**Kick-off: crop-spraying quadcopter**

Small farms and spray contractors keep asking our dealers for a battery-powered spraying quadcopter that one person can take to wet or terraced fields where a tractor can't go. We will sell it from the dealers' catalogue, about 1,000 a year. Parts and assembly should cost us no more than 2,800 euros without batteries.

What it must do:

- Carry 10 litres (10 kg) of spray, and put out at least 2 litres a minute.
- Stay up for ten minutes with the full load aboard.
- Weigh no more than 30 kg at take-off, the limit of the permit most of our customers hold.
- Run on two of the packs our customers already charge: 6S, 22.2 V, 16 Ah, 76 x 190 x 65 mm and 2 kg each, for a 44.4 V supply.
- Take off from a 2 m square board, with the turning rotors inside its edges.
- Pack down without tools to 800 x 800 x 550 mm, to ride behind the seats of a small van.

Each rotor's support must take 150 N upward at the rotor, for gusts and hard pull-ups. Landings reach three times the take-off weight.

It works outdoors and wet, from -20 to 50 °C, in its own spray mist, and is hosed down afterwards. Assume farm chemicals reach every outside surface.

The user fills it from a can and drains it at the field edge, wearing gloves, with the batteries in place. Dealers repair it with ordinary hand tools, so a damaged rotor drive should come off without opening the rest.

Processes and suppliers are open.

---

**What ten minutes asks of the rotors**

I start with power, because the packs are given. Two in series hold 44.4 V x 16 Ah = 710 Wh, and I plan to use 80% of that. I budget 16 kg empty, so 26 kg at take-off, or 64 N a rotor.

With a swept diameter of 782 mm the disc is 0.48 m², and the ideal power is 64^1.5 / √(2 x 1.225 x 0.48) = 0.47 kW. At a figure of merit of 0.65, and 86% in motor and controller, four rotors draw about 3.4 kW. That gives 10 minutes, with nothing to spare. Rotors of 610 mm would draw 4.3 kW and last under 8. And heavy leads, metal plates and large blades could add up to 2 kg: at 28 kg, rotors of 782 mm last only 9.0 minutes. So I take 34 x 10.2 inch propellers, which sweep 884 mm and give 9.0 x 884/782 = 10.2 minutes. On centres 985 mm apart they leave 101 mm between discs and sweep 1,869 mm square. Rotors of 914 mm would leave only 71 mm.

Direct drive suits this slow rotor. Hover at 28 kg takes 0.71 kW at 2,640 rpm, or 2.6 N·m, against a lasting 3 N·m from an outrunner 88 mm across. A smaller motor with a reducer would add a gearbox to keep sealed against spray.

**Getting 1.9 m behind the seats**

The arms must fold. Folding them down fails: the pin is 405 mm above the ground, and the motor pod would reach 384 + 44 = 428 mm below it. Pull-off arms would need power connectors in the spray. I fold each arm sideways by 131.5° about an upright pin, so that it lies along the body's edge with its motor in a clip on the next arm's hinge. With the blades laid back along the arms the machine measures about 665 x 705 mm, and 491 mm high. The tips then reach 22 mm past the pin, so an arm whose clip already holds a motor is swung half in before its blades are laid back, or they would strike the hub beside it.

The joint carries the flight load. From its face to the rotor is 350 mm, so 150 N gives 53 N·m. A pin and latch would carry that through small clearances and soon rattle. Instead a screwed sleeve, thread 42 x 3, draws a flange of 39 mm onto a threaded nose. Across that flange the moment is a pull of about 1.3 kN on one side. The M6 pin carries the arm only while it folds. Six turns by hand free it, and an O-ring dragging on the tube keeps the sleeve from shaking loose.

The inner hinge is glass-filled nylon, moulded with its thread. It is bonded to the stub over four centring lands, so the adhesive carries the moment. The price is that hinge and stub are changed together after a crash. The outer hinge is die-cast aluminium, bonded and riveted into a 35 x 32 carbon tube. Where its spigot ends, the tube sees 43 N·m, or 34 MPa.

At the root an eight-sided aluminium extrusion lies in two split clamps 60 mm apart. The outer clamp sees 150 N x 0.556 m = 83 N·m, so the inner one holds 1.4 kN. Less its screw holes, the stub's section has about 28,000 mm⁴, which makes 52 MPa. The flats stop it turning, and screws through the clamps stop it sliding.

The leads must cross the fold too. They pass up to 25 mm from the pin, and 2.3 rad x 25 mm draws 57 mm. An open spiral of three turns inside the carbon tube pays that out and takes it back.

**Holding a blade**

At 3,900 rpm, the most that the controllers allow, a 90 g blade, with its centre of mass near 184 mm, pulls 0.090 x 0.184 x 408² = 2.76 kN. I don't want that on a screw thread. A steel bush stands in a seat in the hub and another in the top plate, and takes it in double shear. Inside its chamfers the bush bears on 1.2 mm of the hub's seat and 1.0 mm of the plate's, which makes up to 1,380 / (10 x 1.0) = 138 MPa, half the yield of their 6061. The M5 screw passes clear through and only clamps.

**Liquid under, batteries between**

A tank inside the body would need a wide, tall canopy and put chemicals beside the electronics. I hang it below, with the packs in a bay on its top, under the centre plates. The filler stands out on a spout behind the canopy, so a can reaches it past the batteries. Below, the outlet's ribbed cap unscrews by hand with its filter and drains the tank. The suction hose lies in a slack loop to allow that.

The tank is polyethylene, rotomoulded with 3 mm walls. Blow moulding would be faster, but its tool is hard to pay off on 1,000 tanks. A two-part mould can't release a thread, so both necks are injection moulded and spin-welded in.

The nozzles could sit on a boom, which is one more thing to fold. I hang them on short rods under the motors. Four of size 015 pass about 0.6 l/min each at 3 bar, 2.4 in all, from a bought diaphragm pump of 5 l/min and 3.5 bar.

The legs run past the tank in notches in its flanks, and nylon brackets tie it to them. A 30 kg machine landing at three times its weight puts 221 N on each leg. With 144 mm of sideways lever to the socket's mouth that is 32 N·m, or 94 MPa in a 19.05 x 1.5 tube of 6061. If one skid takes it all, that doubles to 188 MPa, still below the yield of 276.

**Where the money goes**

The cost aim settles the centre plates. Carbon laminate would save about half a kilogram, but at the budgeted 28 kg the 30 kg limit doesn't need it, and that would buy only about 17 seconds of hover. I take 3 mm 7075 aluminium, laser-cut and anodised. The canopy has no bosses or threads, so it is vacuum formed from ASA on a cheap tool. The side wall inside it has bosses and pads, and needs an injection tool.

Pieces that come in fours or more justify tools: motor mounts, covers and leg sockets are die-cast, with the fits and most screw holes machined, and the tees and brackets are moulded. Motor carriers, bells, shafts and sleeves are turned, as they need true seats. Legs, skids, braces and rods are sawn tube. Stators, magnet rings, bearings, blades, pump, fittings and electronics are bought.

**Current**

Hover draws about 75 A. I size the wiring for 150 N at every rotor: 2.7 kW each, or 64 A at 42 V, and 259 A with the pump. The battery plugs carry 180 A, 300 A briefly; the drive plugs 45 A, 90 A briefly. One 175 A fuse lies in the link between the packs. It should ride through a burst, but if it blows, all four rotors stop. I accept that against a fire at the packs, but only for a short: the fuse must be rated above the full 259 A, at 300 A or more, and 175 A misses that. Bolt-down fuses of that rating have their studs about 51 mm apart, against 30 here. So the holder, the hatch above it and the bends of the main leads have to be laid out afresh, and the grommet close behind must move. The fuse's curve has to be checked against the pack leads and plugs.

**Putting it together, and taking it apart**

Electronics go on the lower plate first, then the stubs in their clamps, then the upper plate with its side wall. Tank, legs and skids follow, then the arms, pump and hoses. Canopy, propellers and batteries come last. For a new drive, the hose pulls off the nozzle and the cover under the motor drops with its controller, whose leads unplug; two key screws and four pinch screws then free the mount. Those key screws enter drilled holes in the tube, so the new rotor stands upright without a jig.

**Check against the brief**

- Spray load: met; the tank holds a little over 10 litres.
- Output of 2 l/min: 2.4 on paper; hose losses to be tested.
- Ten minutes: at risk, to be tested. It is 10.2 at 28 kg with the pump off. Its 150 W would make that 9.8, though it runs only while the load shrinks. All this hangs on a guessed figure of merit, and on motor and controller keeping their 86% at this torque, so a hover with a full tank must prove the ten minutes.
- 30 kg: not shown. The 26 to 28 kg are a budget, which leaves as little as 2 kg; the masses of all pieces, leads and screws must be added up before release, and the first machine weighed.
- Packs and 44.4 V: met.
- 2 m board: met, 1.87 m.
- Packed size: met, about 665 x 705 x 491 mm, by hand. Only friction in the pivots keeps the blades folded, so they should be tied for the road.
- 150 N at the rotor: stub and tube have ample margin, at 52 MPa against a yield of about 170 for 6063-T6, and 34 against several hundred for carbon laminate; the bonded nylon hinge is to be tested.
- Landing: the leg tubes hold, even on one skid; skids, sockets, tees and brackets are to be tested.
- Wet, chemicals, -20 to 50 °C: to be tested, above all the packs' output in the cold.
- Gloved filling and draining: laid out for it; to be tried with gloves.
- Drive replacement: met; the canopy stays shut.
- Cost: not costed; parts and assembly must be priced against the 2,800 euros before release.

One weakness lies outside the list. The structure is laid out for 150 N a rotor, but the drive may not always reach it. Propellers of 30 inch would hover at 3,250 rpm with 26 kg. Thrust goes with speed squared, so 4,400 rpm would give (4,400/3,250)² = 1.8 times that, about 117 N, and at 100 rpm/V the motor has no more speed to give on 44.4 V. The 34 inch propellers help here too: at equal speed they would give 117 x (884/782)^4 = 191 N. That is too much for structure, motor and wiring, so the controllers hold each rotor to 4,400 x √(150/191) = 3,900 rpm, which gives 150 N, 2.2 times hover at 28 kg. That speed is close to the 4,200 that 42 V gives unloaded, so nearly empty packs may not reach it. A thrust stand must settle the reserve before the first loaded flight.

The model below still lacks one thing, and can't be released without it:

- the bigger fuse, with its holder, hatch and leads

design.py (build123d, millimetres) builds the pieces and their assembly, and ends with product, the parts list, where each made piece names the folder of its shop programs. Its other words: bodies: what moves as one, the first standing still; joins: how the copies of a body hold; joints: a tree, each at 0 in the pose drawn; stops: copies that meet at the end of a range; followers: pushed along until they touch; cables: drawn only; order: each copy with the way it comes from, and how far; show: about six seconds of the product at work; comes_out: pulls right out; limbs: a latch, tab or flap that bends as part of its piece; carries: the load of its use; yearly: how many are made in a year; spec: the ratings, loads, sizes and flows of such a product; drives: what moves each axis; tools: tool points with their payload; balances: it walks, flies, swims or balances; tolerances: datums, sizes and fits that matter, by piece. Part 1 of 4:

FILE: design.py
"""Folding spray quadcopter with a 10 litre tank. The nose is +y, the filler -y."""
import functools
import math

from build123d import *


# ---- Layout. Along an arm, x runs outward and z is measured from the arm's axis.
MOTOR_R = 1393 / 2
ARM_ANGLES = (45, 135, 225, 315)
ARM_Z = 405
DRAFT, CAST_DRAFT = 1, 2
M3_CLEAR, M4_CLEAR = 3.4, 4.5
TAPPER_CLEAR, TAPPER_PILOT = 3.8, 2.9  # for thread-forming screws of 3.5

# ---- Centre body. Outlines are corners (x, y, radius), anticlockwise.
BODY_SIDE = [(0, -180, 14), (66, -158, 40), (139, -85, 16), (119, 0, 220), (139, 85, 16), (64, 160, 45), (0, 167, 300)]
PLATE_T, CLAMP_H = 3.04, 23
FLOOR_Z, DECK_Z = ARM_Z - CLAMP_H, ARM_Z + CLAMP_H
BELLY_Z, TOP_Z = FLOOR_Z - PLATE_T, DECK_Z + PLATE_T
LOWER_INSET, UPPER_INSET, HATCH_D = 0.5, 5.5, 132
SEAL_T, SEAL_SQUEEZED, SEAL_INSET = 3, 2, 8  # sponge
RIM_Z = FLOOR_Z + SEAL_SQUEEZED
CANOPY_T, CANOPY_DRAFT, CANOPY_EDGE_R, CREASE_R = 1.8, 3, 6, 12
# y, height of the ridge, (x, height) of the inner crease and of the outer crease
ROOF = [(-186, 441, (66, 431), (150, 402)), (-126, 468, (66, 458), (143, 426)), (-66, 484, (67, 476), (133, 441)), (-6, 490, (66, 484), (123, 447)),
        (54, 488, (62, 484), (108, 450)), (114, 479, (58, 476), (88, 450)), (174, 460, (55, 458), (70, 443))]
ROOF_EDGE_X, SHELF_FALL, FLANK_CROWN = 165, 0.2, 2
WALL_T, WALL_INSET, WALL_PLAY, WALL_FLANGE, WALL_BOSS_D, WALL_BOSS_H = 2.5, 2.1, 0.3, 12, 8, 11
WALL_SCREWS = [(s * x, y) for x, y in ((111, 0), (52, -148), (40, 149)) for s in (-1, 1)]
WALL_GATE_Y, WALL_GATE_W, WALL_GATE_HOLE = 149, 10, 8  # a tab for the sprue, whose stump stands in a hole of the upper plate
CANOPY_SCREW_H, CANOPY_WASHER_T, INSERT_D, INSERT_L, INSERT_PAD, INSERT_PAD_W = 12, 0.6, 4, 4, 1.5, 9
CANOPY_SCREW_SIDES = ((2, 0.3), (3, 0.7), (5, 0.37))  # side of the outline and share of its length
COLLAR_X, COLLAR_T, COLLAR_W, COLLAR_SQUEEZE = 155.2, 6, 49, 0.3  # the collar leans with the side wall and lies flat on it
BAY_DRAINS = [(s * x, y) for x, y in ((30, -155), (28, 151)) for s in (-1, 1)]

# ---- Arm roots
STUB_AF, STUB_FLAT, STUB_FROM, STUB_TO = 35, 17, 74, 300
STUB_WALL, STUB_RIB_W, STUB_RIB_T = 1.5, 6, 4.5
CLAMP_AT, CLAMP_T, CLAMP_W, CLAMP_GAP, CLAMP_BOLT_Y, CLAMP_THREAD = (81, 141), 9.53, 54, 1, 22.5, 10.5
STUB_SCREW_HEAD_D, STUB_SCREW_SUNK = 6.72, 0.2  # ISO 10642 M3
BUNG_X, BUNG_T, BUNG_SIGNAL_Z = 256, 6, -7  # shuts the stub inboard of the hinge's screws, and keeps the leads' pull off the drive plug

# ---- Fold. x is measured from the pin.
FOLD_X, PIN_Y, FOLD_RANGE = 313, 22, 131.5
SOCKET_FROM, SOCKET_AF, SOCKET_FLAT, SOCKET_PLAY, HINGE_WAY_AF = -58, 40, 20, 0.3, 33.4
SOCKET_LAND_W, SOCKET_LAND_PLAY = 8, 0.04  # four parallel lands centre the drafted socket on the stub and keep the gap for the epoxy that bonds it
HINGE_TOP_SCREWS, HINGE_SIDE_SCREW, HINGE_PAD_D, HINGE_PAD_H, HINGE_RIB_X = (-45, -23), -45, 9, 1.3, -15
CHEEK_FROM, CHEEK_TO, CHEEK_T, CHEEK_H, LUG_FROM, LUG_Y, BACK_FROM, BACK_Y, CHEEK_DRAFT = 11.5, 15, 3.6, 20.8, -10, 30, 1, -23, 0.6
NOSE_D, NOSE_ROOT_D, NOSE_BORE, NOSE_TO, SEAT_CONE = 42, 39.5, 31.5, 33, 5
NOSE_PITCH, THREAD_ANGLE, THREAD_CREST, THREAD_PLAY, THREAD_AT, THREAD_ROOT_R = 3, 30, 1, 0.3, 14, 0.3  # trapezoidal thread 42 x 3
PIN_HOLE, PIN_CORE, KNUCKLE_D, KNUCKLE_H = 6.1, 5.6, 13, 34.4
STRAP_Y, STRAP_D, STRAP_H, STRAP_PLAY = 12.4, 39.2, 24, 0.3
FLANGE_D, FLANGE_TO, SPIGOT_D, SPIGOT_TO, SPIGOT_BORE, SPIGOT_DRAFT = 39.3, 37, 31.7, 96, 24.5, 1.2  # only the bore has draft
RIVET_X, RIVET_D, RIVET_HOLE, RIVET_GRIP, RIVET_HEAD_D = 88, 4, 4.1, 4.3, 8.4  # through tube and spigot, beyond the sleeve's travel
SLEEVE_FROM, SLEEVE_TO, SLEEVE_D, SLEEVE_RING_D, SLEEVE_BORE, SLEEVE_TURNS = 16.5, 64, 46.5, 43.5, 35.15, 6
SLEEVE_TAPER_X, SLEEVE_WAIST_X, SLEEVE_WAIST_W, SLEEVE_WAIST_D, SLEEVE_CHAMFER = 42, 54, 2, 41, 0.5
SLEEVE_RELIEF_W, SLEEVE_RELIEF_D, SLEEVE_KNURL = 4.5, 42.6, (20, 40)  # a fine knurl on the barrel gives the hand its grip
DRAG_X, DRAG_W, DRAG_D, DRAG_CORD = 45, 2, 37.5, 1.5  # groove for the O-ring 35 x 1.5 that keeps the sleeve from shaking loose
CLIP_X, CLIP_W, CLIP_BACK, CLIP_UPPER_T, CLIP_LOWER_T, CLIP_UPPER_Y, CLIP_LOWER_Y = 8.5, 11, 4, 3.8, 2.1, -51, -61
CLIP_SCREW_Z, CLIP_PLAY, CLIP_BOSS_D, CLIP_PILOT_DEPTH, CLIP_ROOT_R = 14.5, 0.2, 8, 10, 1.5
CLIP_BARB, CLIP_HOLD_ANGLE, CLIP_CREST, CLIP_PRELOAD, CLIP_FLARE, CLIP_TIP_T, CLIP_RAMP = 2.3, 35, 0.6, 0.3, 2, 1.6, (6, 2.6)  # the lower jaw's barb and both jaws' lead-ins
TUBE_D, TUBE_BORE = 35, 32

# ---- Motor mount. x is measured from the rotor's axis.
POD_D, POD_TOP, POD_BOTTOM, POD_WALL, POD_DECK, POD_NECK_X, POD_DRAFT = 88, 22, -21, 3, 3, -47, 1.5
NECK_FROM, NECK_D, NECK_BORE, NECK_WAY_D = -96, 41, 35.05, 29
EAR_X, EAR_Y, EAR_D, EAR_H, SLIT_W, SLIT_TO = (-87.5, -77.5), 22.5, 8, 8, 2, -66
KEY_X, KEY_RIB_W = (-58, -84), 9  # two screws reach through a rib on the neck into the tube, and set the rotor upright
PILOT_D, PILOT_BORE, PILOT_H, MOTOR_PCD, PHASE_HOLE, SEAT_D = 27, 27.05, 2, 35, (-27, 17), 45
CATCH_AT, CATCH_H, CATCH_SIDES, CATCH_RIM_R, CATCH_ARC = 26, 2.5, (-9, 27), 43, (25, 95)  # the pad between the fins that the clip's barb rides over and drops behind
COVER_SCREW_R, COVER_SCREW_ANGLES, COVER_BOSS_D, COVER_THREAD, COVER_DRILLED = 38, (0, 112.5, 247.5), 6, 7, 8.5
COVER_T, FINS, FIN_T, FIN_H, FIN_FROM, FIN_TO, COVER_DRAIN_R, COVER_DRAIN_ANGLES = 2.5, 16, 2, 4, 17, 41, 37.5, (180, 315)
LAMP_D, LAMP_ANGLE, LAMP_Z = 12, -30, 8
ESC_SIZE, ESC_CORNER, ESC_H, ESC_POWER_Z, ESC_SOCKET_Z = 56, 14, 14, 4, 9  # the sockets for power and phases stand deeper in the potting than the small ones
ESC_POWER_AT, ESC_PHASE_AT, ESC_SIGNAL_AT, ESC_LAMP_AT = (-19, 0), (-3, -16), (2, 13), (-20, -16)  # its four sockets
ROD_D, ROD_WALL, ROD_L, ROD_SOCKET_D, ROD_SOCKET_H, ROD_BORE, ROD_SCREW_AT, ROD_PAD_Y = 15.875, 1.2, 128, 22, 20, 16, 12, 12.7
NOZZLE_SPIGOT, NOZZLE_D, NOZZLE_H, NOZZLE_INLET, NOZZLE_TIP_D, NOZZLE_TIP_H = 20, 20, 44, (-36, -22), 26, 14
CAST_STOCK, SLIDE_DRAFT, RUBBER_GRIP, GATE_PAD, LEAD_IN = 0.4, 0.6, 0.6, 12, 0.6
POD_CROWN = POD_TOP + CAST_STOCK  # the motor's seat is spot-faced into it

# ---- Motor, an outrunner 8120 of 100 rpm/V
STATOR_D, STATOR_BORE, STATOR_Z, STATOR_H, SLOTS, MAGNETS, END_TURN = 81, 44, 32, 20, 36, 40, 3
YOKE_D, TOOTH_W, SHOE_W, SHOE_T, COIL_W, AIR_GAP, MAGNET_W = 52, 2.2, 5.4, 1.5, 4.4, 0.4, 5.2
MOTOR_D, RING_BORE, RING_FROM, RING_TO = 88, 85, 29, 55
CARRIER_TOP, CARRIER_COLLAR_D, CARRIER_COLLAR_H, CARRIER_WAY_D, CARRIER_THREAD, CARRIER_DRILLED = 51.5, 48, 3, 21, 9, 11
BEARING_BORE, BEARING_D, BEARING_W, BEARING_SPLIT = 12, 24, 6, 15.8  # 6901
BEARING_SEAT = BEARING_D - 0.01  # M7
BEARING_Z = (POD_TOP, CARRIER_TOP - BEARING_W)
BELL_TOP, BELL_UNDER, BELL_DISC, BELL_HUB_D, BELL_ROOM_D, BELL_BOSS_D = 61, 52.5, 2.5, 38, 81, 15.5
BELL_VENTS, BELL_VENT_D, BELL_VENT_R, BELL_VENT_Z, BELL_VENT_H = 10, 25, 49, 55.4, 3  # slots in the rim, whose lands fan the air out
SHAFT_END, SHAFT_HEAD_D, SHAFT_HEAD_H, SHAFT_PRESS, CIRCLIP_D, CIRCLIP_T, CIRCLIP_GROOVE_W = 18.5, 15.46, 3, 0.04, 11.5, 1, 1.1

# ---- Propeller, 34 x 10.2 inch
HUB_L, HUB_W, HUB_T, HUB_BLOCK_L, HUB_BLOCK_R, HUB_PCD, HUB_EAR_D, HUB_BLEND, HUB_BORE, HUB_PLATE_T = 96, 22, 9.5, 48, 2, 31, 8, 2.5, 15.5, 3.04
PIVOT_X, BUSH_D, BUSH_BORE, BUSH_CHAMFER, ROOT_W, ROOT_T, ROOT_L, ROOT_HOLE, WASHER_D, WASHER_T = 36, 10, 5.3, 0.3, 20, 8, 16, 10.1, 19, 0.5
PIVOT_HOLE, BUSH_SHORT = 5.2, 0.2  # the bush is shorter than its room, so the bolt clamps the root flat between hub and plate
BUSH_SEAT_D, BUSH_SEAT_H = 10.1, 1.5  # both ends of the bush stand in seats, which take the blade's pull off the bolt
HUB_GAP = 2 * WASHER_T + ROOT_T
BUSH_L = HUB_GAP + 2 * BUSH_SEAT_H - BUSH_SHORT
ROOT_Z = HUB_GAP / 2
BLADE_PITCH = 10.2 * 25.4
# radius, leading edge, trailing edge, thickness, share of the full aerofoil and twist
BLADE = [(48, 9, 9, 7, 0), (60, 10, 11, 7, 0.15), (73, 14, 16.5, 7, 0.45), (87, 16.5, 24.5, 6.9, 0.75), (103, 18, 34, 6.7, 0.95), (121, 18, 39.5, 6.3, 1), (144, 18.7, 40.7, 5.9, 1),
         (177, 18, 38.5, 5.4, 1), (223, 17, 34, 4.7, 1), (280, 16, 27, 4, 1), (337, 14.7, 20.3, 3.3, 1), (389, 13.6, 14.7, 2.7, 1), (420, 12.4, 11.3, 2.3, 1), (434, 10.7, 9, 1.9, 1), (440, 7.9, 5.7, 1.6, 1), (442, 4.5, 2.3, 1.1, 1)]

# ---- Landing gear. Places on a leg are measured up from the skid's axis.
SKID_X, SKID_Z, SKID_L, LEG_Y, LEG_LEAN = 252, 18, 594, 65, 24
LEG_D, LEG_WALL = 19.05, 1.5
FOAM_D, FOAM_L, FOAM_GRIP, PLUG_D, PLUG_T = 36, 200, 0.6, 32, 3
LEG_TOP = (BELLY_Z - SKID_Z) / math.cos(math.radians(LEG_LEAN))
LEG_TOP_X = SKID_X - LEG_TOP * math.sin(math.radians(LEG_LEAN))
SEAT_L, SEAT_W, SEAT_T, SEAT_R, SEAT_SCREW_X, SEAT_SCREW_Y = 40, 39, 6, 8, 12, 14
BARREL_D, BARREL_L, BARREL_BORE, BARREL_STOP, BARREL_WAY_D, LEG_BOLT_AT, BARREL_PAD_W, BARREL_PAD_Y = 26.5, 42, 19.2, 10, 16, 30, 10, 14.5
BRACE_AT, BRACE_L = 333, 110
SHELL_D, SHELL_GAP, TEE_L, TEE_REACH, TEE_SCREW, PINCH_BOSS_D, PINCH_SEAT, PINCH_PILOT, WEB_T = 25, 1, 32, 40, (14.5, 15), 8.5, 8, 11, 3
BRACKET_L, BRACKET_POST_D, BRACKET_POST_H, BRACKET_INNER, BRACKET_OUTER = 30, 12, 15, (-21, -9), 15

# ---- Tank. Levels are height, half width, tail, nose and the corner's cut
TANK_WALL, TANK_R, SPOUT_R, HOLLOW_R, RIM_R, ROOT_R = 3, 10, 6.5, 4, 5, 2
TANK_LEVELS = [(112, 68, -112, 88, 16), (194, 160, -171, 171, 60), (224, 160, -171, 171, 60), (266, 128, -160, 152, 46)]
TANK_BOTTOM, TANK_TOP = TANK_LEVELS[0][0], TANK_LEVELS[-1][0]
BAY_W, BAY_Z, BAY_TAIL, NOTCH_W, NOTCH_CLEAR, TANK_REACH = 204, 254, -130, 34, 15, 220
PAD_Z, PAD_X, PAD_FROM, PAD_TO = 186, 132, 121, 146
LITRE_MARKS, MARK_X, MARK_L, MARK_W, MARK_DEPTH = (188, 198.5, 208.5, 218, 228, 238, 249), -82, 12, 2, 0.5  # heights of 4 to 10 litres
SPARE_NUTS = [(s * 58, -144) for s in (-1, 1)]  # beside the spout, for accessories
FILLER_Y, FILLER_D, FILLER_TOP, FILLER_BORE, SPOUT_W, SPOUT_TOP, SPOUT_SLOPE, SPOUT_ROOT = -226, 72, 292, 58, 96, 270, 35, (-140, 151)
OUTLET_Y, OUTLET_D, OUTLET_Z, OUTLET_BORE = -76, 43, 98, 23
NECK_WALL, NECK_FLANGE_W, NECK_FLANGE_T, NECK_PILOT_PLAY = 2.5, 4, 2.5, 0.2  # a two-part tank mould can't free a thread, so the necks are moulded apart and spin-welded in
RIDGE_PITCH, RIDGE_H, RIDGE_CREST, RIDGE_FLANK, RIDGE_SETBACK, FILLER_RIDGES, OUTLET_RIDGES = 4, 1, 1.2, 35, 1.8, 2, 1.5  # the moulded bottle thread of both necks, and its turns
RIDGE_PLAY, RIDGE_OVERLAP = 0.2, 0.65  # the caps' ridges are low enough to strip off their cores
FILLER_HOLE, OUTLET_HOLE = FILLER_D - 2 * RIDGE_H, OUTLET_D - 2 * RIDGE_H
NUT_D, NUT_L, NUT_HEAD_D, NUT_HEAD_T, NUT_FLOOR = 8, 13, 11, 1, 1.5
CAP_D, CAP_T, CAP_H, CAP_THREAD_L, CAP_SKIRT_T, CAP_NOTCHES, CAP_NOTCH_R, CAP_NOTCH_DEPTH, CAP_TURNS = 96, 2.5, 20, 15, 2, 12, 9, 1.2, 4
CAP_BOSS_D, CAP_RING_D, CAP_RIB_W, CAP_RIB_H, CAP_SPOKES, VENT_D = 24, 76, 2, 1, 3, 12
FILLER_GASKET, GASKET_T, GASKET_SQUEEZED = (72, 63), 2, 1.6  # outside and bore; the cap's thread keeps it in
OUTLET_RING = (29, 2)  # O-ring, bore and cord; the filter's rim sets its squeeze
FILTER_SEAT_D, FILTER_SEAT_H, FILTER_GRIP = 29.4, 1.3, 0.1  # a collar in the outlet cap grips the filter's rim and carries the O-ring
DRAIN_D, DRAIN_FLOOR, DRAIN_THREAD_L, DRAIN_BOSS_D, DRAIN_RIBS, DRAIN_RIB_W, DRAIN_RIB_H = 48.5, 10, 12.8, 23, 12, 2, 1.5  # ribs for the fingers
DRAIN_CORNER_R, DRAIN_EDGE_R = 1.2, 2.4  # inside and outside of the outlet cap's floor
PORT_D, PORT_PITCH, PORT_CORE, FILTER_D, FILTER_RIM_D, FILTER_RIM_T = 16.66, 1.337, 14.6, 20, 26.8, 1.6  # port G3/8
DRAIN_Z = OUTLET_Z - FILTER_RIM_T
ELBOW_Z, ELBOW_DROP, ELBOW_REACH, SUCTION_D, HOSE_D, PUSH_IN = DRAIN_Z - DRAIN_FLOOR, 18, 30, 12, 8, 16
PORT_Z = ELBOW_Z - ELBOW_DROP
INLET_STAND, INLET_REACH, SUCTION_LOOP = 13, 28, (-82, -152)  # the hose lies in a slack loop, so that the outlet cap comes off by hand
PUMP_Y, PUMP_L, PUMP_W, PUMP_H, PUMP_HEAD, PUMP_FOOT_T = 18, 123, 76, 52, 46, 3
PUMP_TOP = TANK_BOTTOM - NUT_HEAD_T
PUMP_FEET = [(x, y) for x in (-17, 47) for y in (-30, 30)]
METER_L, HOSE_TEE_L, HOSE_TEE_D, HOSE_TEE_BRANCH, SIDE_TEE_X, SIDE_TEE_Z = 44, 38, 13, 19, 151, 383.5

# ---- Battery tray and packs
TRAY_W, TRAY_TAIL, TRAY_NOSE, TRAY_T, TRAY_RISE, TRAY_RIM, TRAY_TAB_W, TRAY_TAB_Y, TRAY_RIB_T = 192, -120, 112, 2.5, 6, 6, 64, 142, 1.6
TRAY_SCREWS = [(-80, -110), (0, -110), (80, -110), (-80, 86), (80, 86)]
TRAY_CUP_D, TRAY_RIBS_Y, TRAY_VENTS_X, TRAY_VENTS_Y, TRAY_VENT, TRAY_GRIP = 15, (-104, -68, -30, 30, 68, 104), (-54, -36, -18, 18, 36, 54), (-86, 0, 86), (26, 6), (38, 14)
TRAY_Z = BAY_Z + NUT_HEAD_T
PACK_W, PACK_L, PACK_H, STRAP_AT, WEBBING_W, WEBBING_T, TRAY_SLOT_W = 76, 190, 65, 49, 25, 1.5, 14
PACK_STOP_H, PACK_STOP_T, PACK_PLAY = 10, 2, 0.5
PACK_Z = TRAY_Z + TRAY_RISE + TRAY_T

# ---- Electrics
BOARD_SIZE, BOARD_CORNER, BOARD_T, STANDOFF_H, BOARD_HOLE = 124, 24, 2.5, 8, 3.2
BOARD_Z = FLOOR_Z + STANDOFF_H
BOARD_TOP = BOARD_Z + BOARD_T
BOARD_SCREWS = [(x, y) for x in (-55, 55) for y in (-22, 22)]
DRIVE_SOCKET_R, XT90, XT90_PITCH, XT90_PLUG_H = 54, (10.3, 21, 12), 10.9, 18
AUX_SOCKETS, XT30, XT30_PITCH, XT30_PLUG_H = [(50, 0), (-13, 53), (13, 53)], (10.2, 5.2, 6), 5, 9  # pump, power module, camera
MAIN_PADS = [(-12, -52), (12, -52)]  # plus, minus
MAIN_PAD_HOLE, XT90_HOLE, XT30_HOLE, PLUG_GRIP = 5.6, 6.2, 1.8, 0.04
PACK_SOCKETS, QS10, QS10_PITCH, QS10_SCREW_X, QS10_FLANGE, QS10_PLUG_H = [(-27, -134), (27, -134)], (32, 16, 16), 15, 21, (50, 19, 4), 22
PHASE_SOCKET, PHASE_PITCH, SIGNAL_SOCKET, SIGNAL_PLUG_H = (10.3, 24, 12), 5.4, (6, 8, 8), 10  # the phase plug's hood gathers its leads to that pitch
MAIN_LEAD, ARM_LEAD, SIGNAL_LEAD = 8, 5, 3  # over the insulation: 6 AWG and 10 AWG in silicone, and a sheathed signal cable
LEAST_BEND = 3  # the power leads' radius, in diameters
FUSE, FUSE_Y, FUSE_STUD_X, FUSE_SCREW_X, FUSE_HATCH_Y, FUSE_HATCH_D, DRIVER_HOLE = (58, 26, 16), -86, 15, 23, -95, 46, 6.5
CONTROLLER, POWER_MODULE, RECEIVER, GNSS, STATUS_LAMP = (46, 72, 17), (36, 30, 13), (36, 28, 12), (54, 15), (24, 16, 8)
POWER_MODULE_AT, RECEIVER_AT, GNSS_AT, STATUS_LAMP_AT = (-28, 112), (28, 112), (0, 112), (0, -160)
ANTENNAS, ANTENNA_HOLE, ANTENNA_L = [(-56, 132), (56, 132)], 6.5, 35
GROMMETS, GROMMET_HOLE, PHASE_GROMMET_HOLE, GROMMET_LIP = [(92, 0), (0, 116), (0, -112)], 12, 14, 2
GROMMET_NECK, GROMMET_BARB, GROMMET_FLANGE = 0.8, 1.6, 4  # so much wider than the hole
PUMP_WAYS, LEAD_WAYS = [(0, 1.6, 4), (-1.7, -2.3, 2), (1.7, -2.3, 2)], [(0, 0, SIGNAL_LEAD)]  # place and size of each lead in its grommet
PHASE_WAYS = [(1.6, -PHASE_PITCH / 2, ARM_LEAD), (1.6, PHASE_PITCH / 2, ARM_LEAD), (-3.1, 0, ARM_LEAD)]
PHASE_LOOP = 25  # the phase leads run round the controller this far out, so that the cover drops 50 with them plugged in
CAMERA_Y, CAMERA, CAMERA_SCREW_X = 146, (34, 24, 30), 11
STUB_TIE_AT, TIE_AT, TIE_W, TIE_T = 230, (430, 550), 3.6, 1
# An arm's three leads cross the fold as a loose bundle. In the tube they are set into an open spiral, which pays out as the arm folds and takes them back as it opens.
BUNDLE_R, BUNDLE_ANGLES = 3.2, (150, 30, 270)  # plus, minus and signal, about the arm's axis
SPIRAL_FROM, SPIRAL_PITCH, SPIRAL_TURNS, SPIRAL_R = 465, 58, 3, 14.5  # the radius runs to the corners that the bends round off
SPIRAL_BENDS, SPIRAL_TAPER = 6, 4  # bends in a turn, and in each tapered end


# ---- Sketch and feature helpers
def sin(a):
    return math.sin(math.radians(a))


def cos(a):
    return math.cos(math.radians(a))


def tan(a):
    return math.tan(math.radians(a))


def polar(r, a):
    return r * cos(a), r * sin(a)


def both_sides(half):
    """A whole outline from its right half, whose ends lie on x = 0."""
    return half + [(-x, y, r) for x, y, r in half[-2:0:-1]]


def moved_in(corners, inset):
    """The corners of an outline that runs inset further in."""
    out = []
    for k, (x, y, r) in enumerate(corners):
        here = Vector(x, y)
        a, b = (here - Vector(*corners[k - 1][:2])).normalized(), (Vector(*corners[(k + 1) % len(corners)][:2]) - here).normalized()
        p = here + Vector(-a.Y - b.Y, a.X + b.X) * (inset / (1 + a.dot(b)))
        out.append((p.X, p.Y, max(r - math.copysign(1, a.cross(b).Z) * inset, 0.2) if r else 0))
    return out


def outline(corners, inset=0):
    """A face of lines and arcs through rounded corners."""
    corners, runs = moved_in(corners, inset), []
    for k, (x, y, r) in enumerate(corners):
        here = Vector(x, y)
        a, b = (Vector(*corners[k - 1][:2]) - here).normalized(), (Vector(*corners[(k + 1) % len(corners)][:2]) - here).normalized()
        half = a.get_angle(b) / 2
        runs.append((here + a * (r / tan(half)), here + (a + b).normalized() * (r / sin(half) - r), here + b * (r / tan(half))))
    edges = []
    for k, (start, middle, end) in enumerate(runs):
        if corners[k][2]:
            edges.append(Edge.make_three_point_arc(start, middle, end))
        if (runs[(k + 1) % len(runs)][0] - end).length > 1e-6:
            edges.append(Edge.make_line(end, runs[(k + 1) % len(runs)][0]))
    return Face(Wire(edges))


def span(x0, x1, y0, y1, r=0):
    return [(x0, y0, r), (x1, y0, r), (x1, y1, r), (x0, y1, r)]


def centred(length, width, r=0):
    return span(-length / 2, length / 2, -width / 2, width / 2, r)


def octagon(across, flat, r=0):
    a, f = across / 2, flat / 2
    return [(x, y, r) for x, y in ((a, -f), (a, f), (f, a), (-f, a), (-a, f), (-a, -f), (-f, -a), (f, -a))]


def prism(corners, z0, z1, draft=0, plane=Plane.XY, inset=0, mode=Mode.ADD):
    """Feature: an outline drawn from z0 to z1, narrowing by the draft."""
    first = plane.offset(z0) * outline(corners, inset)
    if draft:
        loft([first, plane.offset(z1) * outline(corners, inset + abs(z1 - z0) * tan(draft))], ruled=True, mode=mode)
    else:
        extrude(first, amount=abs(z1 - z0), dir=plane.z_dir * (1 if z1 > z0 else -1), mode=mode)


def rounds(spots, d, z0, z1, draft=0, plane=Plane.XY, mode=Mode.ADD):
    """Feature: round bosses from z0 to z1, d across at z0 and narrowing by the draft."""
    way, length = plane.z_dir * (1 if z1 > z0 else -1), abs(z1 - z0)
    seats = [Plane(plane.from_local_coords((x, y, z0)), x_dir=plane.x_dir, z_dir=way) for x, y in spots]
    add([Solid.make_cone(d / 2, d / 2 - length * tan(draft), length, s) if draft else Solid.make_cylinder(d / 2, length, s) for s in seats], mode=mode)


def holes(spots, d, z0, z1, draft=0, plane=Plane.XY):
    """Feature: round holes from z0 to z1."""
    rounds(spots, d, z0, z1, draft, plane, Mode.SUBTRACT)


def lead_in(d, mouth, inward, plane=Plane.XY, mode=Mode.SUBTRACT):
    """Feature: the chamfer at the mouth of a bore."""
    rounds(MIDDLE, d + 2 * LEAD_IN, mouth, mouth + inward * 3 * LEAD_IN, 45, plane, mode)


def turned(profile, axis=Axis.Z, mode=Mode.ADD):
    """Feature: a profile of (diameter, place along the axis) revolved about z or x."""
    points = [(d / 2, 0, h) if axis == Axis.Z else (h, 0, d / 2) for d, h in profile]
    revolve(Face(Wire.make_polygon(points)), axis=axis, mode=mode)


def facing(at, way):
    """A place whose z points the given way."""
    return Location(Plane(Vector(at), z_dir=Vector(way)))


MIDDLE = [(0, 0)]
UP, DOWN = (0, 0, 1), (0, 0, -1)
FOOTED = (Align.CENTER, Align.CENTER, Align.MIN)
ACROSS = Plane((0, 0, 0), x_dir=(1, 0, 0), z_dir=(0, -1, 0))  # x and z as they are, heights along -y
BODY = both_sides(BODY_SIDE)
ARMS = [Rot(0, 0, a) * Pos(0, 0, ARM_Z) for a in ARM_ANGLES]
CORNERS = [(1, 1), (-1, 1), (-1, -1), (1, -1)]
CLAMP_BOLTS = [tuple((arm * Pos(x, y, 0)).position)[:2] for arm in ARMS for x in CLAMP_AT for y in (-CLAMP_BOLT_Y, CLAMP_BOLT_Y)]
LEG_SCREWS = [(sx * LEG_TOP_X + i * SEAT_SCREW_X, sy * LEG_Y + j * SEAT_SCREW_Y) for sx, sy in CORNERS for i, j in CORNERS]
PACK_SOCKET_SCREWS = [(x + s * QS10_SCREW_X, y) for x, y in PACK_SOCKETS for s in (-1, 1)]
FUSE_SCREWS = [(s * FUSE_SCREW_X, FUSE_Y) for s in (-1, 1)]
CAMERA_SCREWS = [(s * CAMERA_SCREW_X, CAMERA_Y) for s in (-1, 1)]
MOTOR_SCREWS = [polar(MOTOR_PCD / 2, a) for a in ARM_ANGLES]
HUB_SCREWS = [polar(HUB_PCD / 2, a) for a in ARM_ANGLES]
COVER_SCREWS = [polar(COVER_SCREW_R, a) for a in COVER_SCREW_ANGLES]
KEY_SCREWS = [(x, 0) for x in KEY_X]
EARS = [(x, s * EAR_Y) for x in EAR_X for s in (-1, 1)]
PIVOTS = [(PIVOT_X, 0), (-PIVOT_X, 0)]


# ---- Centre body
def canopy_screws():
    """Places of the canopy's edge screws on its outer face, z pointing out."""
    places = []
    for side, share in CANOPY_SCREW_SIDES:
        a, b = Vector(*BODY_SIDE[side][:2]), Vector(*BODY_SIDE[side + 1][:2])
        out = Vector(b.Y - a.Y, a.X - b.X).normalized()
        at = a + (b - a) * share - out * (CANOPY_SCREW_H * tan(CANOPY_DRAFT)) + Vector(0, 0, RIM_Z + CANOPY_SCREW_H)
        way = out * cos(CANOPY_DRAFT) + Vector(0, 0, sin(CANOPY_DRAFT))
        places += [Location(Plane((s * at.X, at.Y, at.Z), x_dir=(-out.Y, s * out.X, 0), z_dir=(s * way.X, way.Y, way.Z))) for s in (1, -1)]
    return places


def roof_section(row, inset):
    """The canopy's roof across x: a ridge, two flat strips, two crowned flanks and two shelves."""
    y, ridge, (x1, z1), (x2, z2) = row
    sink = inset * 1.06
    p0, p1, p2 = Vector(0, y, ridge - sink), Vector(x1 - inset / 4, y, z1 - sink), Vector(x2 - inset / 2, y, z2 - sink)
    crown = (p1 + p2) / 2 + Vector(0, 0, FLANK_CROWN)
    p3 = Vector(ROOF_EDGE_X, y, p2.Z - (ROOF_EDGE_X - p2.X) * SHELF_FALL)
    foot = Vector(ROOF_EDGE_X, y, RIM_Z - 30)
    right = [Edge.make_line(p0, p1), Edge.make_three_point_arc(p1, crown, p2), Edge.make_line(p2, p3), Edge.make_line(p3, foot)]
    return Face(Wire([*right, Edge.make_line(foot, (-foot.X, y, foot.Z)), *(e.mirror(Plane.YZ) for e in right[::-1])]))


def roof_edges(solid, faces):
    """The creases, which lie between two faces of the roof, or the shoulder, which has one."""
    edges = [e for f in solid.faces() if f.normal_at().Z > 0.5 for e in f.edges()]
    return [e for e in dict.fromkeys(edges) if edges.count(e) == faces]


@functools.cache
def canopy_form(inset, below=0):
    """The canopy as a solid, inset from its outer face and carried on below its rim."""
    with BuildPart() as form:
        loft([roof_section(row, inset) for row in ROOF])
        prism(BODY, RIM_Z - below, RIM_Z + 120, CANOPY_DRAFT, inset=inset - below * tan(CANOPY_DRAFT), mode=Mode.INTERSECT)
        fillet(roof_edges(form.part, 2), CREASE_R - inset)
        fillet(roof_edges(form.part, 1), CANOPY_EDGE_R - inset)
    return form.part


def collar_shape():
    low = RIM_Z - ARM_Z
    return [(-COLLAR_W / 2, low, 0), (COLLAR_W / 2, low, 0), (COLLAR_W / 2, COLLAR_W / 2, 14), (-COLLAR_W / 2, COLLAR_W / 2, 14)]


def canopy_notch():
    return [(x, y - 10 * (y < 0), r) for x, y, r in collar_shape()]


def make_canopy():
    with BuildPart() as canopy:
        add(canopy_form(0))
        add(canopy_form(CANOPY_T, 5), mode=Mode.SUBTRACT)
        for arm in ARMS:
            prism(canopy_notch(), COLLAR_X - 10, COLLAR_X + 10, plane=Plane(arm * Plane.YZ.location), mode=Mode.SUBTRACT)
        for place in canopy_screws():
            holes(MIDDLE, M3_CLEAR, 1, -4, plane=Plane(place))
    return canopy.part


# ---- Tank
def leg_x(z):
    return SKID_X - (z - SKID_Z) * tan(LEG_LEAN)


def tank_level(level):
    z, half, tail, nose, cut = level
    corners = [(half, tail + cut), (half, nose - cut), (half - cut, nose), (cut - half, nose), (-half, nose - cut), (-half, tail + cut), (cut - half, tail), (half - cut, tail)]
    return Plane.XY.offset(z) * outline([(x, y, 0) for x, y in corners])


def spout_floor(y):
    """Height of the spout's sloping underside."""
    return SPOUT_ROOT[1] + (SPOUT_ROOT[0] - y) * tan(SPOUT_SLOPE)


def tank_hull(inset):
    with BuildPart() as hull:
        loft([tank_level(level) for level in TANK_LEVELS], ruled=True)
        if inset:
            offset(amount=-inset, kind=Kind.INTERSECTION)
        fillet(hull.edges(), TANK_R - inset)
    return hull.part


def tank_spout(inset):
    half, tip = SPOUT_W / 2, FILLER_Y - SPOUT_W / 2
    with BuildPart() as spout:
        prism([(-half, tip, half), (half, tip, half), (half, SPOUT_ROOT[0], 0), (-half, SPOUT_ROOT[0], 0)], TANK_BOTTOM, SPOUT_TOP - inset, inset=inset)
        split(bisect_by=Plane((0, *SPOUT_ROOT), z_dir=(0, sin(SPOUT_SLOPE), cos(SPOUT_SLOPE))).offset(inset))
        fillet(spout.edges().filter_by(lambda e: not (abs((e % 0.5).Z) > 0.99 and e.center().Y < FILLER_Y + 1)), SPOUT_R - inset)
    return spout.part


def tank_bay(inset):
    with BuildPart() as bay:
        prism(span(-BAY_W / 2, BAY_W / 2, BAY_TAIL, TANK_REACH), BAY_Z - inset, TANK_TOP + 20, inset=-inset)
        fillet(bay.edges(), HOLLOW_R + inset)
    return bay.part


def tank_way(inset):
    """The way for a leg in the tank's flank, and under it the pad for the bracket."""
    clear, high = NOTCH_CLEAR / cos(LEG_LEAN), TANK_TOP + 20
    knee = SKID_Z + (SKID_X - clear - PAD_TO) / tan(LEG_LEAN)
    corners = [(leg_x(high) - clear, high, 0), (PAD_TO, knee, 30), (PAD_TO, PAD_Z, RIM_R + 1), (PAD_FROM, PAD_Z, HOLLOW_R + 0.5), (PAD_FROM, TANK_BOTTOM, 0),
               (TANK_REACH, TANK_BOTTOM, 0), (TANK_REACH, high, 0)]
    with BuildPart() as way:
        prism(corners, -NOTCH_W / 2 - inset, NOTCH_W / 2 + inset, plane=ACROSS, inset=-inset)
        sides = way.faces().sort_by(Axis.Y)
        fillet(sides[0].edges() + sides[-1].edges(), HOLLOW_R + inset)
    return way.part


@functools.cache
def tank_form(inset):
    """The tank as a solid, inset from its outer face."""
    way, spout = tank_way(inset), tank_spout(inset)
    hollows = [tank_bay(inset), *(Pos(0, sy * LEG_Y) * Rot(0, 0, 90 - 90 * sx) * way for sx, sy in CORNERS)]
    with BuildPart() as form:
        add(tank_hull(inset))
        for hollow in hollows:
            add(hollow, mode=Mode.SUBTRACT)
            fillet(form.edges(Select.NEW), RIM_R - inset)
        add(spout)
        fillet(form.edges(Select.NEW), ROOT_R + inset)
    return form.part


def tank_nuts():
    """Places of the inserts on the tank's skin, z pointing out."""
    pads = [facing((sx * PAD_X, sy * LEG_Y, PAD_Z), DOWN) for sx, sy in CORNERS]
    floor = [facing((x, PUMP_Y + y, TANK_BOTTOM), DOWN) for x, y in PUMP_FEET]
    return pads + floor + [facing((x, y, BAY_Z), UP) for x, y in TRAY_SCREWS] + [facing((x, y, TANK_TOP), UP) for x, y in SPARE_NUTS]


def tank_tail(z):
    """Where the tank's tail face lies at that height."""
    (z0, _, y0, *_), (z1, _, y1, *_) = next(pair for pair in zip(TANK_LEVELS, TANK_LEVELS[1:]) if z <= pair[1][0])
    return y0 + (y1 - y0) * (z - z0) / (z1 - z0)


def litre_marks():
    """Feature: the ticks of the level scale, as shallow vees in the tail face."""
    vees = [[(tank_tail(z) + MARK_DEPTH, z, 0), *((tank_tail(z + s * MARK_W) - MARK_DEPTH, z + s * MARK_W, 0) for s in (1, -1))] for z in LITRE_MARKS]
    extrude([Plane.YZ.offset(MARK_X - MARK_L / 2) * outline(vee) for vee in vees], amount=MARK_L, dir=(1, 0, 0), mode=Mode.SUBTRACT)


def nut_boss():
    """The wall as it closes round the pin that forms an insert's pocket."""
    with BuildPart() as boss:
        rounds(MIDDLE, NUT_D + 2 * TANK_WALL, -TANK_WALL / 2, -NUT_L - TANK_WALL)
        fillet(boss.edges().sort_by(Axis.Z)[0], TANK_WALL)
    return boss.part


def nut_seats():
    """Feature: the blind pockets for the inserts."""
    with Locations(tank_nuts()):
        Cylinder(NUT_D / 2, NUT_L, align=(Align.CENTER, Align.CENTER, Align.MAX), mode=Mode.SUBTRACT)


def make_tank():
    boss = nut_boss()
    with BuildPart() as tank:
        add(tank_form(0))
        add(tank_form(TANK_WALL), mode=Mode.SUBTRACT)
        add([place * boss for place in tank_nuts()])
        nut_seats()
        litre_marks()
        holes([(0, FILLER_Y)], FILLER_HOLE, SPOUT_TOP, SPOUT_TOP - 2 * TANK_WALL)
        holes([(0, OUTLET_Y)], OUTLET_HOLE, TANK_BOTTOM, TANK_BOTTOM + 2 * TANK_WALL)
    return tank.part


def thread_ridge(foot_d, crest_d, start, turns):
    """Feature: the right-hand ridge of a bottle thread about z, which begins at +y; its foot is sunk in the wall."""
    foot, crest = foot_d / 2 + math.copysign(0.4, foot_d - crest_d), crest_d / 2
    wide = RIDGE_CREST / 2 + abs(foot - crest) * tan(RIDGE_FLANK)
    section = ACROSS * outline([(foot, -wide, 0), (crest, -RIDGE_CREST / 2, 0), (crest, RIDGE_CREST / 2, 0), (foot, wide, 0)])
    add(Pos(0, 0, start) * Rot(0, 0, 90) * Solid.sweep(section, Wire([Edge.make_helix(RIDGE_PITCH, turns * RIDGE_PITCH, crest)]), is_frenet=True))


def parting_flats(half_width, z0, z1):
    """Feature: a flat across a thread on each side, where its mould parts."""
    side = 2 * half_width
    fall = half_width - side * tan(DRAFT)
    prism([(side, -fall, 0), (side, fall, 0), (0, half_width, 0), (-side, fall, 0), (-side, -fall, 0), (0, -half_width, 0)], z0, z1, mode=Mode.INTERSECT)


def neck(d, high, bore, turns):
    """A spin-weld neck: its pilot, its flange on z = 0, the thread, and the lip that the seal bears on."""
    root, flange = d - 2 * RIDGE_H, d + 2 * NECK_FLANGE_W
    pilot, inside, lip = root - NECK_PILOT_PLAY, root - 2 * NECK_WALL, high - NECK_WALL
    with BuildPart() as fitting:
        rounds(MIDDLE, root, 0, high)
        thread_ridge(root, d, high - RIDGE_SETBACK - turns * RIDGE_PITCH, turns)
        parting_flats(root / 2 + 0.2, 0, high)
        turned([(0, -TANK_WALL), (pilot - 1, -TANK_WALL), (pilot, 0), (flange, 0), (flange, NECK_FLANGE_T - 0.5), (root - 1, NECK_FLANGE_T), (0, NECK_FLANGE_T)])
        turned([(0, -TANK_WALL), (inside + 2 * (lip + TANK_WALL) * tan(SLIDE_DRAFT), -TANK_WALL), (inside, lip - 1), (inside - 2, lip), (bore + 0.2, lip), (bore, high), (0, high)], mode=Mode.SUBTRACT)
    return fitting.part


def make_filler_neck():
    return neck(FILLER_D, FILLER_TOP - SPOUT_TOP, FILLER_BORE, FILLER_RIDGES)


def make_outlet_neck():
    return neck(OUTLET_D, TANK_BOTTOM - OUTLET_Z, OUTLET_BORE, OUTLET_RIDGES)


def cap_thread(d, length, seal, turns):
    """Feature: a cap's threaded bore below z = 0, drawn tight under the neck's ridge with the seal squeezed to that thickness."""
    under = RIDGE_CREST + RIDGE_OVERLAP * tan(RIDGE_FLANK) + 0.02
    holes(MIDDLE, d + RIDGE_PLAY, 0, -length, -DRAFT)
    thread_ridge(d + RIDGE_PLAY, d - 2 * RIDGE_OVERLAP, -seal - RIDGE_SETBACK - turns * RIDGE_PITCH - under, turns)


def filler_notches():
    return [polar(CAP_D / 2 - CAP_NOTCH_DEPTH + CAP_NOTCH_R, (k + 0.5) * 360 / CAP_NOTCHES) for k in range(CAP_NOTCHES)]


def make_filler_cap():
    r, fall = CAP_RIB_W, CAP_H * tan(DRAFT)
    with BuildPart() as cap:
        rounds(MIDDLE, CAP_D, -CAP_H, CAP_T, DRAFT)
        holes(filler_notches(), 2 * CAP_NOTCH_R, -CAP_H, CAP_T, -DRAFT)
        chamfer(cap.faces().sort_by(Axis.Z)[-1].edges(), 0.8)
        holes(MIDDLE, CAP_D - 2 * (CAP_T + CAP_NOTCH_DEPTH) + 2 * fall, -CAP_H, 0, DRAFT)
        rounds(MIDDLE, FILLER_D + RIDGE_PLAY + 2 * CAP_SKIRT_T, 0, -CAP_THREAD_L, SLIDE_DRAFT)  # threaded skirt
        cap_thread(FILLER_D, CAP_THREAD_L, GASKET_SQUEEZED, FILLER_RIDGES)
        for d in (CAP_BOSS_D, CAP_RING_D):
            turned([(d - r, CAP_T), (d + r, CAP_T), (d + r / 2, CAP_T + CAP_RIB_H), (d - r / 2, CAP_T + CAP_RIB_H)])
        for k in range(CAP_SPOKES):
            prism(span(CAP_BOSS_D / 2, CAP_RING_D / 2, -r / 2, r / 2), CAP_T, CAP_T + CAP_RIB_H * 0.8, 15, Plane.XY.rotated((0, 0, k * 360 / CAP_SPOKES - 90)))
        holes(MIDDLE, VENT_D, 0, CAP_T)
    return cap.part


def make_filler_gasket():
    outside, bore = FILLER_GASKET
    with BuildPart() as gasket:
        with BuildSketch():
            Circle(outside / 2)
            Circle(bore / 2, mode=Mode.SUBTRACT)
        extrude(amount=GASKET_T)
    return gasket.part


def make_outlet_cap(moulded=False):
    """Mouth down, with the boss for the elbow on its floor."""
    seat = FILTER_RIM_D - FILTER_GRIP
    with BuildPart() as cap:
        rounds(MIDDLE, DRAIN_D, -DRAIN_THREAD_L, CAP_T, DRAFT)
        fillet(cap.faces().sort_by(Axis.Z)[-1].edges(), DRAIN_EDGE_R)
        for k in range(DRAIN_RIBS):
            prism(span(DRAIN_D / 2 - 1.5, DRAIN_D / 2 + DRAIN_RIB_H, -DRAIN_RIB_W / 2, DRAIN_RIB_W / 2, 0.6), -DRAIN_THREAD_L, 0, DRAFT, Plane.XY.rotated((0, 0, k * 360 / DRAIN_RIBS)))
        rounds(MIDDLE, DRAIN_BOSS_D, CAP_T, DRAIN_FLOOR, DRAFT)
        cap_thread(OUTLET_D, DRAIN_THREAD_L, FILTER_RIM_T, OUTLET_RIDGES)
        fillet(cap.faces().filter_by(Plane.XY).filter_by_position(Axis.Z, -0.1, 0.1).sort_by(SortBy.AREA)[-1].edges(), DRAIN_CORNER_R)
        turned([(seat, 0), (FILTER_SEAT_D, 0), (FILTER_SEAT_D, -FILTER_SEAT_H), (seat + 0.6, -FILTER_SEAT_H), (seat, 0.3 - FILTER_SEAT_H)])
        if moulded:
            holes(MIDDLE, PORT_CORE, 0, DRAIN_FLOOR, DRAFT)
        else:
            holes(MIDDLE, PORT_D, 0, DRAIN_FLOOR)
    return cap.part


def tray_outline():
    w, tab = TRAY_W / 2, TRAY_TAB_W / 2
    return [(-w, TRAY_TAIL, 8), (w, TRAY_TAIL, 8), (w, TRAY_NOSE, 8), (tab + 10, TRAY_NOSE, 6), (tab, TRAY_TAB_Y, 8), (-tab, TRAY_TAB_Y, 8), (-tab - 10, TRAY_NOSE, 6), (-w, TRAY_NOSE, 8)]


def make_battery_tray():
    top, w = TRAY_RISE + TRAY_T, TRAY_W / 2 - 0.2
    with BuildPart() as tray:
        prism(tray_outline(), TRAY_RISE, top, DRAFT)
        for s in (-1, 1):
            prism(span(*sorted((s * (w - 2), s * w)), TRAY_TAIL + 10, TRAY_NOSE - 10), top, top + TRAY_RIM, DRAFT)  # side fence
            prism(span(*sorted((s * (w - TRAY_RIB_T), s * w)), TRAY_TAIL + 10, TRAY_NOSE - 10), TRAY_RISE, 0.5, DRAFT)
            stop = sorted((s * (PACK_L / 2 + PACK_PLAY), s * (PACK_L / 2 + PACK_PLAY + PACK_STOP_T)))
            prism(span(5 - PACK_W, PACK_W - 5, *stop), top, top + PACK_STOP_H, DRAFT)  # the packs drop in between two end stops
        for y in TRAY_RIBS_Y:
            prism(span(1 - w, w - 1, y - TRAY_RIB_T / 2, y + TRAY_RIB_T / 2), TRAY_RISE, 1, DRAFT)
        rounds(TRAY_SCREWS, TRAY_CUP_D, TRAY_RISE, 0, DRAFT)
        holes(TRAY_SCREWS, TRAY_CUP_D - 2 * TRAY_T, top, TRAY_T, DRAFT)
        holes(TRAY_SCREWS, M4_CLEAR, 0, TRAY_T)
        for sx, sy in CORNERS:
            prism(centred(TRAY_SLOT_W, WEBBING_W + 4, 1), top, TRAY_RISE, 3, Plane((sx * (PACK_W + TRAY_SLOT_W / 2 - 0.2), sy * STRAP_AT, 0)), mode=Mode.SUBTRACT)
        for x in TRAY_VENTS_X:
            for y in TRAY_VENTS_Y:
                if y >= 0 or x:
                    length = TRAY_VENT[0] * (1 if y == 0 else 0.5)
                    prism(centred(length, TRAY_VENT[1], 2.5), top, TRAY_RISE, 3, Plane((x, y, 0), x_dir=(math.copysign(1, x), 2, 0)), mode=Mode.SUBTRACT)
        prism(centred(*TRAY_GRIP, 5), top, TRAY_RISE, 3, Plane((0, TRAY_TAB_Y - TRAY_GRIP[1], 0)), mode=Mode.SUBTRACT)
    return tray.part

# ---- Frame
def plate_holes(lower):
    """Diameter and places of the round holes in a centre plate."""
    if lower:
        return {M3_CLEAR: BOARD_SCREWS + PACK_SOCKET_SCREWS + CAMERA_SCREWS + BAY_DRAINS, M4_CLEAR: CLAMP_BOLTS + LEG_SCREWS + FUSE_SCREWS, ANTENNA_HOLE: ANTENNAS, GROMMET_HOLE: GROMMETS}
    return {TAPPER_CLEAR: WALL_SCREWS, M4_CLEAR: CLAMP_BOLTS, DRIVER_HOLE: CAMERA_SCREWS, WALL_GATE_HOLE: [(0, WALL_GATE_Y)], FUSE_HATCH_D: [(0, FUSE_HATCH_Y)], HATCH_D: MIDDLE}


def pack_socket_windows():
    return [[(x + u, y + v, r) for u, v, r in centred(QS10[0] + 0.4, QS10[1] + 0.4, 2)] for x, y in PACK_SOCKETS]


def make_lower_plate():
    with BuildPart() as plate:
        extrude(outline(BODY, LOWER_INSET), amount=PLATE_T, dir=UP)
        for d, spots in plate_holes(True).items():
            holes(spots, d, 0, PLATE_T)
        for window in pack_socket_windows():
            prism(window, 0, PLATE_T, mode=Mode.SUBTRACT)
    return plate.part


def make_upper_plate():
    with BuildPart() as plate:
        extrude(outline(BODY, UPPER_INSET), amount=PLATE_T, dir=UP)
        for d, spots in plate_holes(False).items():
            holes(spots, d, 0, PLATE_T)
    return plate.part


def make_canopy_seal():
    with BuildPart() as seal:
        prism(BODY, 0, SEAL_T, inset=LOWER_INSET)
        prism(BODY, 0, SEAL_T, inset=SEAL_INSET, mode=Mode.SUBTRACT)
    return seal.part


def wall_notches(mode=Mode.ADD):
    """Feature: the ways for the four stubs, open at the foot."""
    half, flat, high = STUB_AF / 2 + WALL_PLAY, STUB_FLAT / 2 + WALL_PLAY, ARM_Z - RIM_Z + 1
    notch = [(-half - 1.8, -high, 0), (half + 1.8, -high, 0), (half, flat, 1), (flat, half, 1), (-flat, half, 1), (-half, flat, 1)]
    for arm in ARMS:
        prism(notch, COLLAR_X - 10, COLLAR_X + 10, plane=Plane(arm * Plane.YZ.location), mode=mode)


def make_side_wall(moulded=False):
    skin, w, top = CANOPY_T + WALL_PLAY + WALL_T, INSERT_PAD_W / 2, DECK_Z - RIM_Z - CANOPY_SCREW_H - 1
    pad = [(-w, -w, 0), (w, -w, 0), (w + 1, top, 0), (-w - 1, top, 0)]
    with BuildPart() as wall:
        prism(BODY, RIM_Z, DECK_Z, CANOPY_DRAFT, inset=WALL_INSET)
        prism(BODY, RIM_Z, DECK_Z - WALL_T, CANOPY_DRAFT, inset=WALL_INSET + WALL_T, mode=Mode.SUBTRACT)
        prism(BODY, DECK_Z - WALL_T, DECK_Z, CANOPY_DRAFT, inset=WALL_FLANGE, mode=Mode.SUBTRACT)
        prism(span(-WALL_GATE_W / 2, WALL_GATE_W / 2, WALL_GATE_Y - WALL_GATE_W / 2, WALL_GATE_Y + WALL_GATE_W, 3), DECK_Z, DECK_Z - WALL_T, CANOPY_DRAFT)
        wall_notches(Mode.SUBTRACT)
        rounds(WALL_SCREWS, WALL_BOSS_D, DECK_Z, DECK_Z - WALL_BOSS_H, DRAFT)
        holes(WALL_SCREWS, TAPPER_PILOT, DECK_Z, DECK_Z - WALL_BOSS_H)
        for place in canopy_screws():
            prism(pad, 0.5 - skin, -skin - INSERT_PAD, plane=Plane(place))
            if not moulded:
                holes(MIDDLE, INSERT_D, 0, -skin - INSERT_PAD - 1, plane=Plane(place))
    return wall.part


def make_arm_collar():
    with BuildPart() as collar:
        prism(collar_shape(), 0, COLLAR_T, inset=-COLLAR_SQUEEZE)
        prism(octagon(STUB_AF, STUB_FLAT, 1), 0, COLLAR_T, inset=RUBBER_GRIP / 2, mode=Mode.SUBTRACT)
    return collar.part


CLAMP_HOLES = [(s * CLAMP_BOLT_Y, 0) for s in (-1, 1)]
CLAMP_SINK_D = STUB_SCREW_HEAD_D + 2 * STUB_SCREW_SUNK


def clamp_outline():
    w, gap, a, f = CLAMP_W / 2, CLAMP_GAP / 2, STUB_AF / 2, STUB_FLAT / 2
    return [(-w, gap, 0), (-a, gap, 0), (-a, f, 0.5), (-f, a, 0.5), (f, a, 0.5), (a, f, 0.5), (a, gap, 0), (w, gap, 0), (w, CLAMP_H, 1), (-w, CLAMP_H, 1)]


def clamp_half():
    """Feature: half a clamp, with the countersunk hole by which it is screwed to the stub."""
    prism(clamp_outline(), -CLAMP_T / 2, CLAMP_T / 2)
    holes(MIDDLE, M3_CLEAR, 0, -CLAMP_H, plane=ACROSS)
    holes(MIDDLE, CLAMP_SINK_D, -CLAMP_H, (CLAMP_SINK_D - M3_CLEAR) / 2 - CLAMP_H, 45, ACROSS)


def make_clamp_cap():
    with BuildPart() as clamp:
        clamp_half()
        holes(CLAMP_HOLES, M4_CLEAR, 0, -CLAMP_H, plane=ACROSS)
    return clamp.part


def make_clamp_base():
    with BuildPart() as clamp:
        clamp_half()
        holes(CLAMP_HOLES, 3.3, 0, -CLAMP_H, plane=ACROSS)
        holes(CLAMP_HOLES, 4, -CLAMP_H, CLAMP_THREAD - CLAMP_H, plane=ACROSS)  # for the lower plate's screws
        holes(CLAMP_HOLES, 4, -CLAMP_GAP / 2, -CLAMP_GAP / 2 - CLAMP_THREAD, plane=ACROSS)  # for the bolts through the cap
    return clamp.part


def stub_taps():
    """Place on the skin and way in of each M3 hole, in the arm's coordinates."""
    a = STUB_AF / 2
    clamps = [((x, 0, s * a), (0, 0, -s)) for x in CLAMP_AT for s in (-1, 1)]
    return clamps + [((FOLD_X + x, 0, a), DOWN) for x in HINGE_TOP_SCREWS] + [((FOLD_X + HINGE_SIDE_SCREW, s * a, 0), (0, -s, 0)) for s in (-1, 1)]


def stub_bore():
    """The extrusion's hollow, with a rib for the screws behind each main flat."""
    a, f, rib, w = STUB_AF / 2 - STUB_WALL, STUB_FLAT / 2 - STUB_WALL * tan(22.5), STUB_AF / 2 - STUB_RIB_T, STUB_RIB_W / 2
    side = [(a, -f, 1), (a, -w, 0.6), (rib, -w, 0.6), (rib, w, 0.6), (a, w, 0.6), (a, f, 1)]
    return [(*tuple(Vector(x, y).rotate(Axis.Z, turn))[:2], r) for turn in range(0, 360, 90) for x, y, r in side]


def make_arm_stub():
    with BuildPart() as stub:
        prism(octagon(STUB_AF, STUB_FLAT, 1), STUB_FROM, STUB_TO, plane=Plane.YZ)
        prism(stub_bore(), STUB_FROM, STUB_TO, plane=Plane.YZ, mode=Mode.SUBTRACT)
        for at, way in stub_taps():
            holes(MIDDLE, 3, 0, STUB_RIB_T + 1, plane=Plane(at, z_dir=way))
    return stub.part


BUNG_WAYS = [(-XT90_PITCH / 2, 0, ARM_LEAD), (XT90_PITCH / 2, 0, ARM_LEAD), (0, BUNG_SIGNAL_Z, SIGNAL_LEAD)]


def make_stub_bung():
    with BuildPart() as bung:
        prism(stub_bore(), 0, BUNG_T, inset=-RUBBER_GRIP / 2)
        for x, y, d in BUNG_WAYS:
            holes([(x, y)], d, 0, BUNG_T)
    return bung.part


# ---- Fold
def seat_x(d):
    """The shallow cone on which the two halves of the fold meet."""
    return NOSE_TO + (d - FLANGE_D) / 2 * tan(SEAT_CONE)


def shoulder_x(d):
    """The like cone behind the flange, on which the sleeve bears."""
    return FLANGE_TO - (d - SPIGOT_D) / 2 * tan(SEAT_CONE)


def hinge_core():
    """Feature: the stub's socket with its lands, and the cable way behind it."""
    land, w = (STUB_AF + SOCKET_LAND_PLAY) / 2, SOCKET_LAND_W / 2
    prism(octagon(STUB_AF, STUB_FLAT, 1), STUB_TO - FOLD_X, SOCKET_FROM, -SLIDE_DRAFT, Plane.YZ, -SOCKET_PLAY / 2)
    for turn in range(0, 360, 90):
        prism([(SOCKET_FROM + 3 * LEAD_IN, land, 0), (STUB_TO - FOLD_X, land, 0), (STUB_TO - FOLD_X, land + 1, 0), (SOCKET_FROM, land + 1, 0)], -w, w, plane=Plane.XY.rotated((turn, 0, 0)), mode=Mode.SUBTRACT)
    prism(octagon(HINGE_WAY_AF, STUB_FLAT + 0.6, 1), STUB_TO - FOLD_X, CHEEK_FROM, SLIDE_DRAFT, Plane.YZ)


def nose_core():
    """Feature: the bore and the seat of the threaded nose."""
    floor, far = NOSE_BORE - 2 * (NOSE_TO - CHEEK_FROM) * tan(SLIDE_DRAFT), 3 * NOSE_TO
    turned([(0, CHEEK_FROM), (floor, CHEEK_FROM), (NOSE_BORE, seat_x(NOSE_BORE)), (NOSE_D + 4, seat_x(NOSE_D + 4)), (NOSE_D + 4, far), (0, far)], Axis.X)


def thread_groove(floor_d, width, mouth_d, start, turns, root_r=0):
    """Feature: turns of the lock's right-hand groove about z; it has that width at its floor."""
    mouth = width + abs(mouth_d - floor_d) * tan(THREAD_ANGLE / 2)
    section = ACROSS * outline([(floor_d / 2, -width / 2, root_r), (floor_d / 2, width / 2, root_r), (mouth_d / 2, mouth / 2, 0), (mouth_d / 2, -mouth / 2, 0)])
    turn = Solid.sweep(section, Wire([Edge.make_helix(NOSE_PITCH, NOSE_PITCH, floor_d / 2)]), is_frenet=True)
    for k in range(turns):
        add(Pos(0, 0, start + k * NOSE_PITCH) * turn, mode=Mode.SUBTRACT)


def threaded_nose():
    """The nose along z, with a flat on its thread where the mould parts."""
    root, side = NOSE_ROOT_D / 2 + 0.1, NOSE_D / 2 + 1
    with BuildPart() as nose:
        rounds(MIDDLE, NOSE_D, 0, NOSE_TO + 4 * NOSE_PITCH)
        thread_groove(NOSE_ROOT_D, NOSE_PITCH - THREAD_CREST - (NOSE_D - NOSE_ROOT_D) * tan(THREAD_ANGLE / 2), NOSE_D + 0.4, THREAD_AT - NOSE_PITCH / 2, SLEEVE_TURNS + 2, THREAD_ROOT_R)
        turned([(0, CHEEK_TO - 1), (2 * side, CHEEK_TO - 1), (2 * side, NOSE_TO - NOSE_PITCH), (NOSE_ROOT_D - 1.4, NOSE_TO + 0.6), (0, NOSE_TO + 0.6)], mode=Mode.INTERSECT)
        fall = root - side * tan(DRAFT)
        prism([(side, -fall, 0), (side, fall, 0), (0, root, 0), (-side, fall, 0), (-side, -fall, 0), (0, -root, 0)], 0, 2 * NOSE_TO, mode=Mode.INTERSECT)
    return nose.part
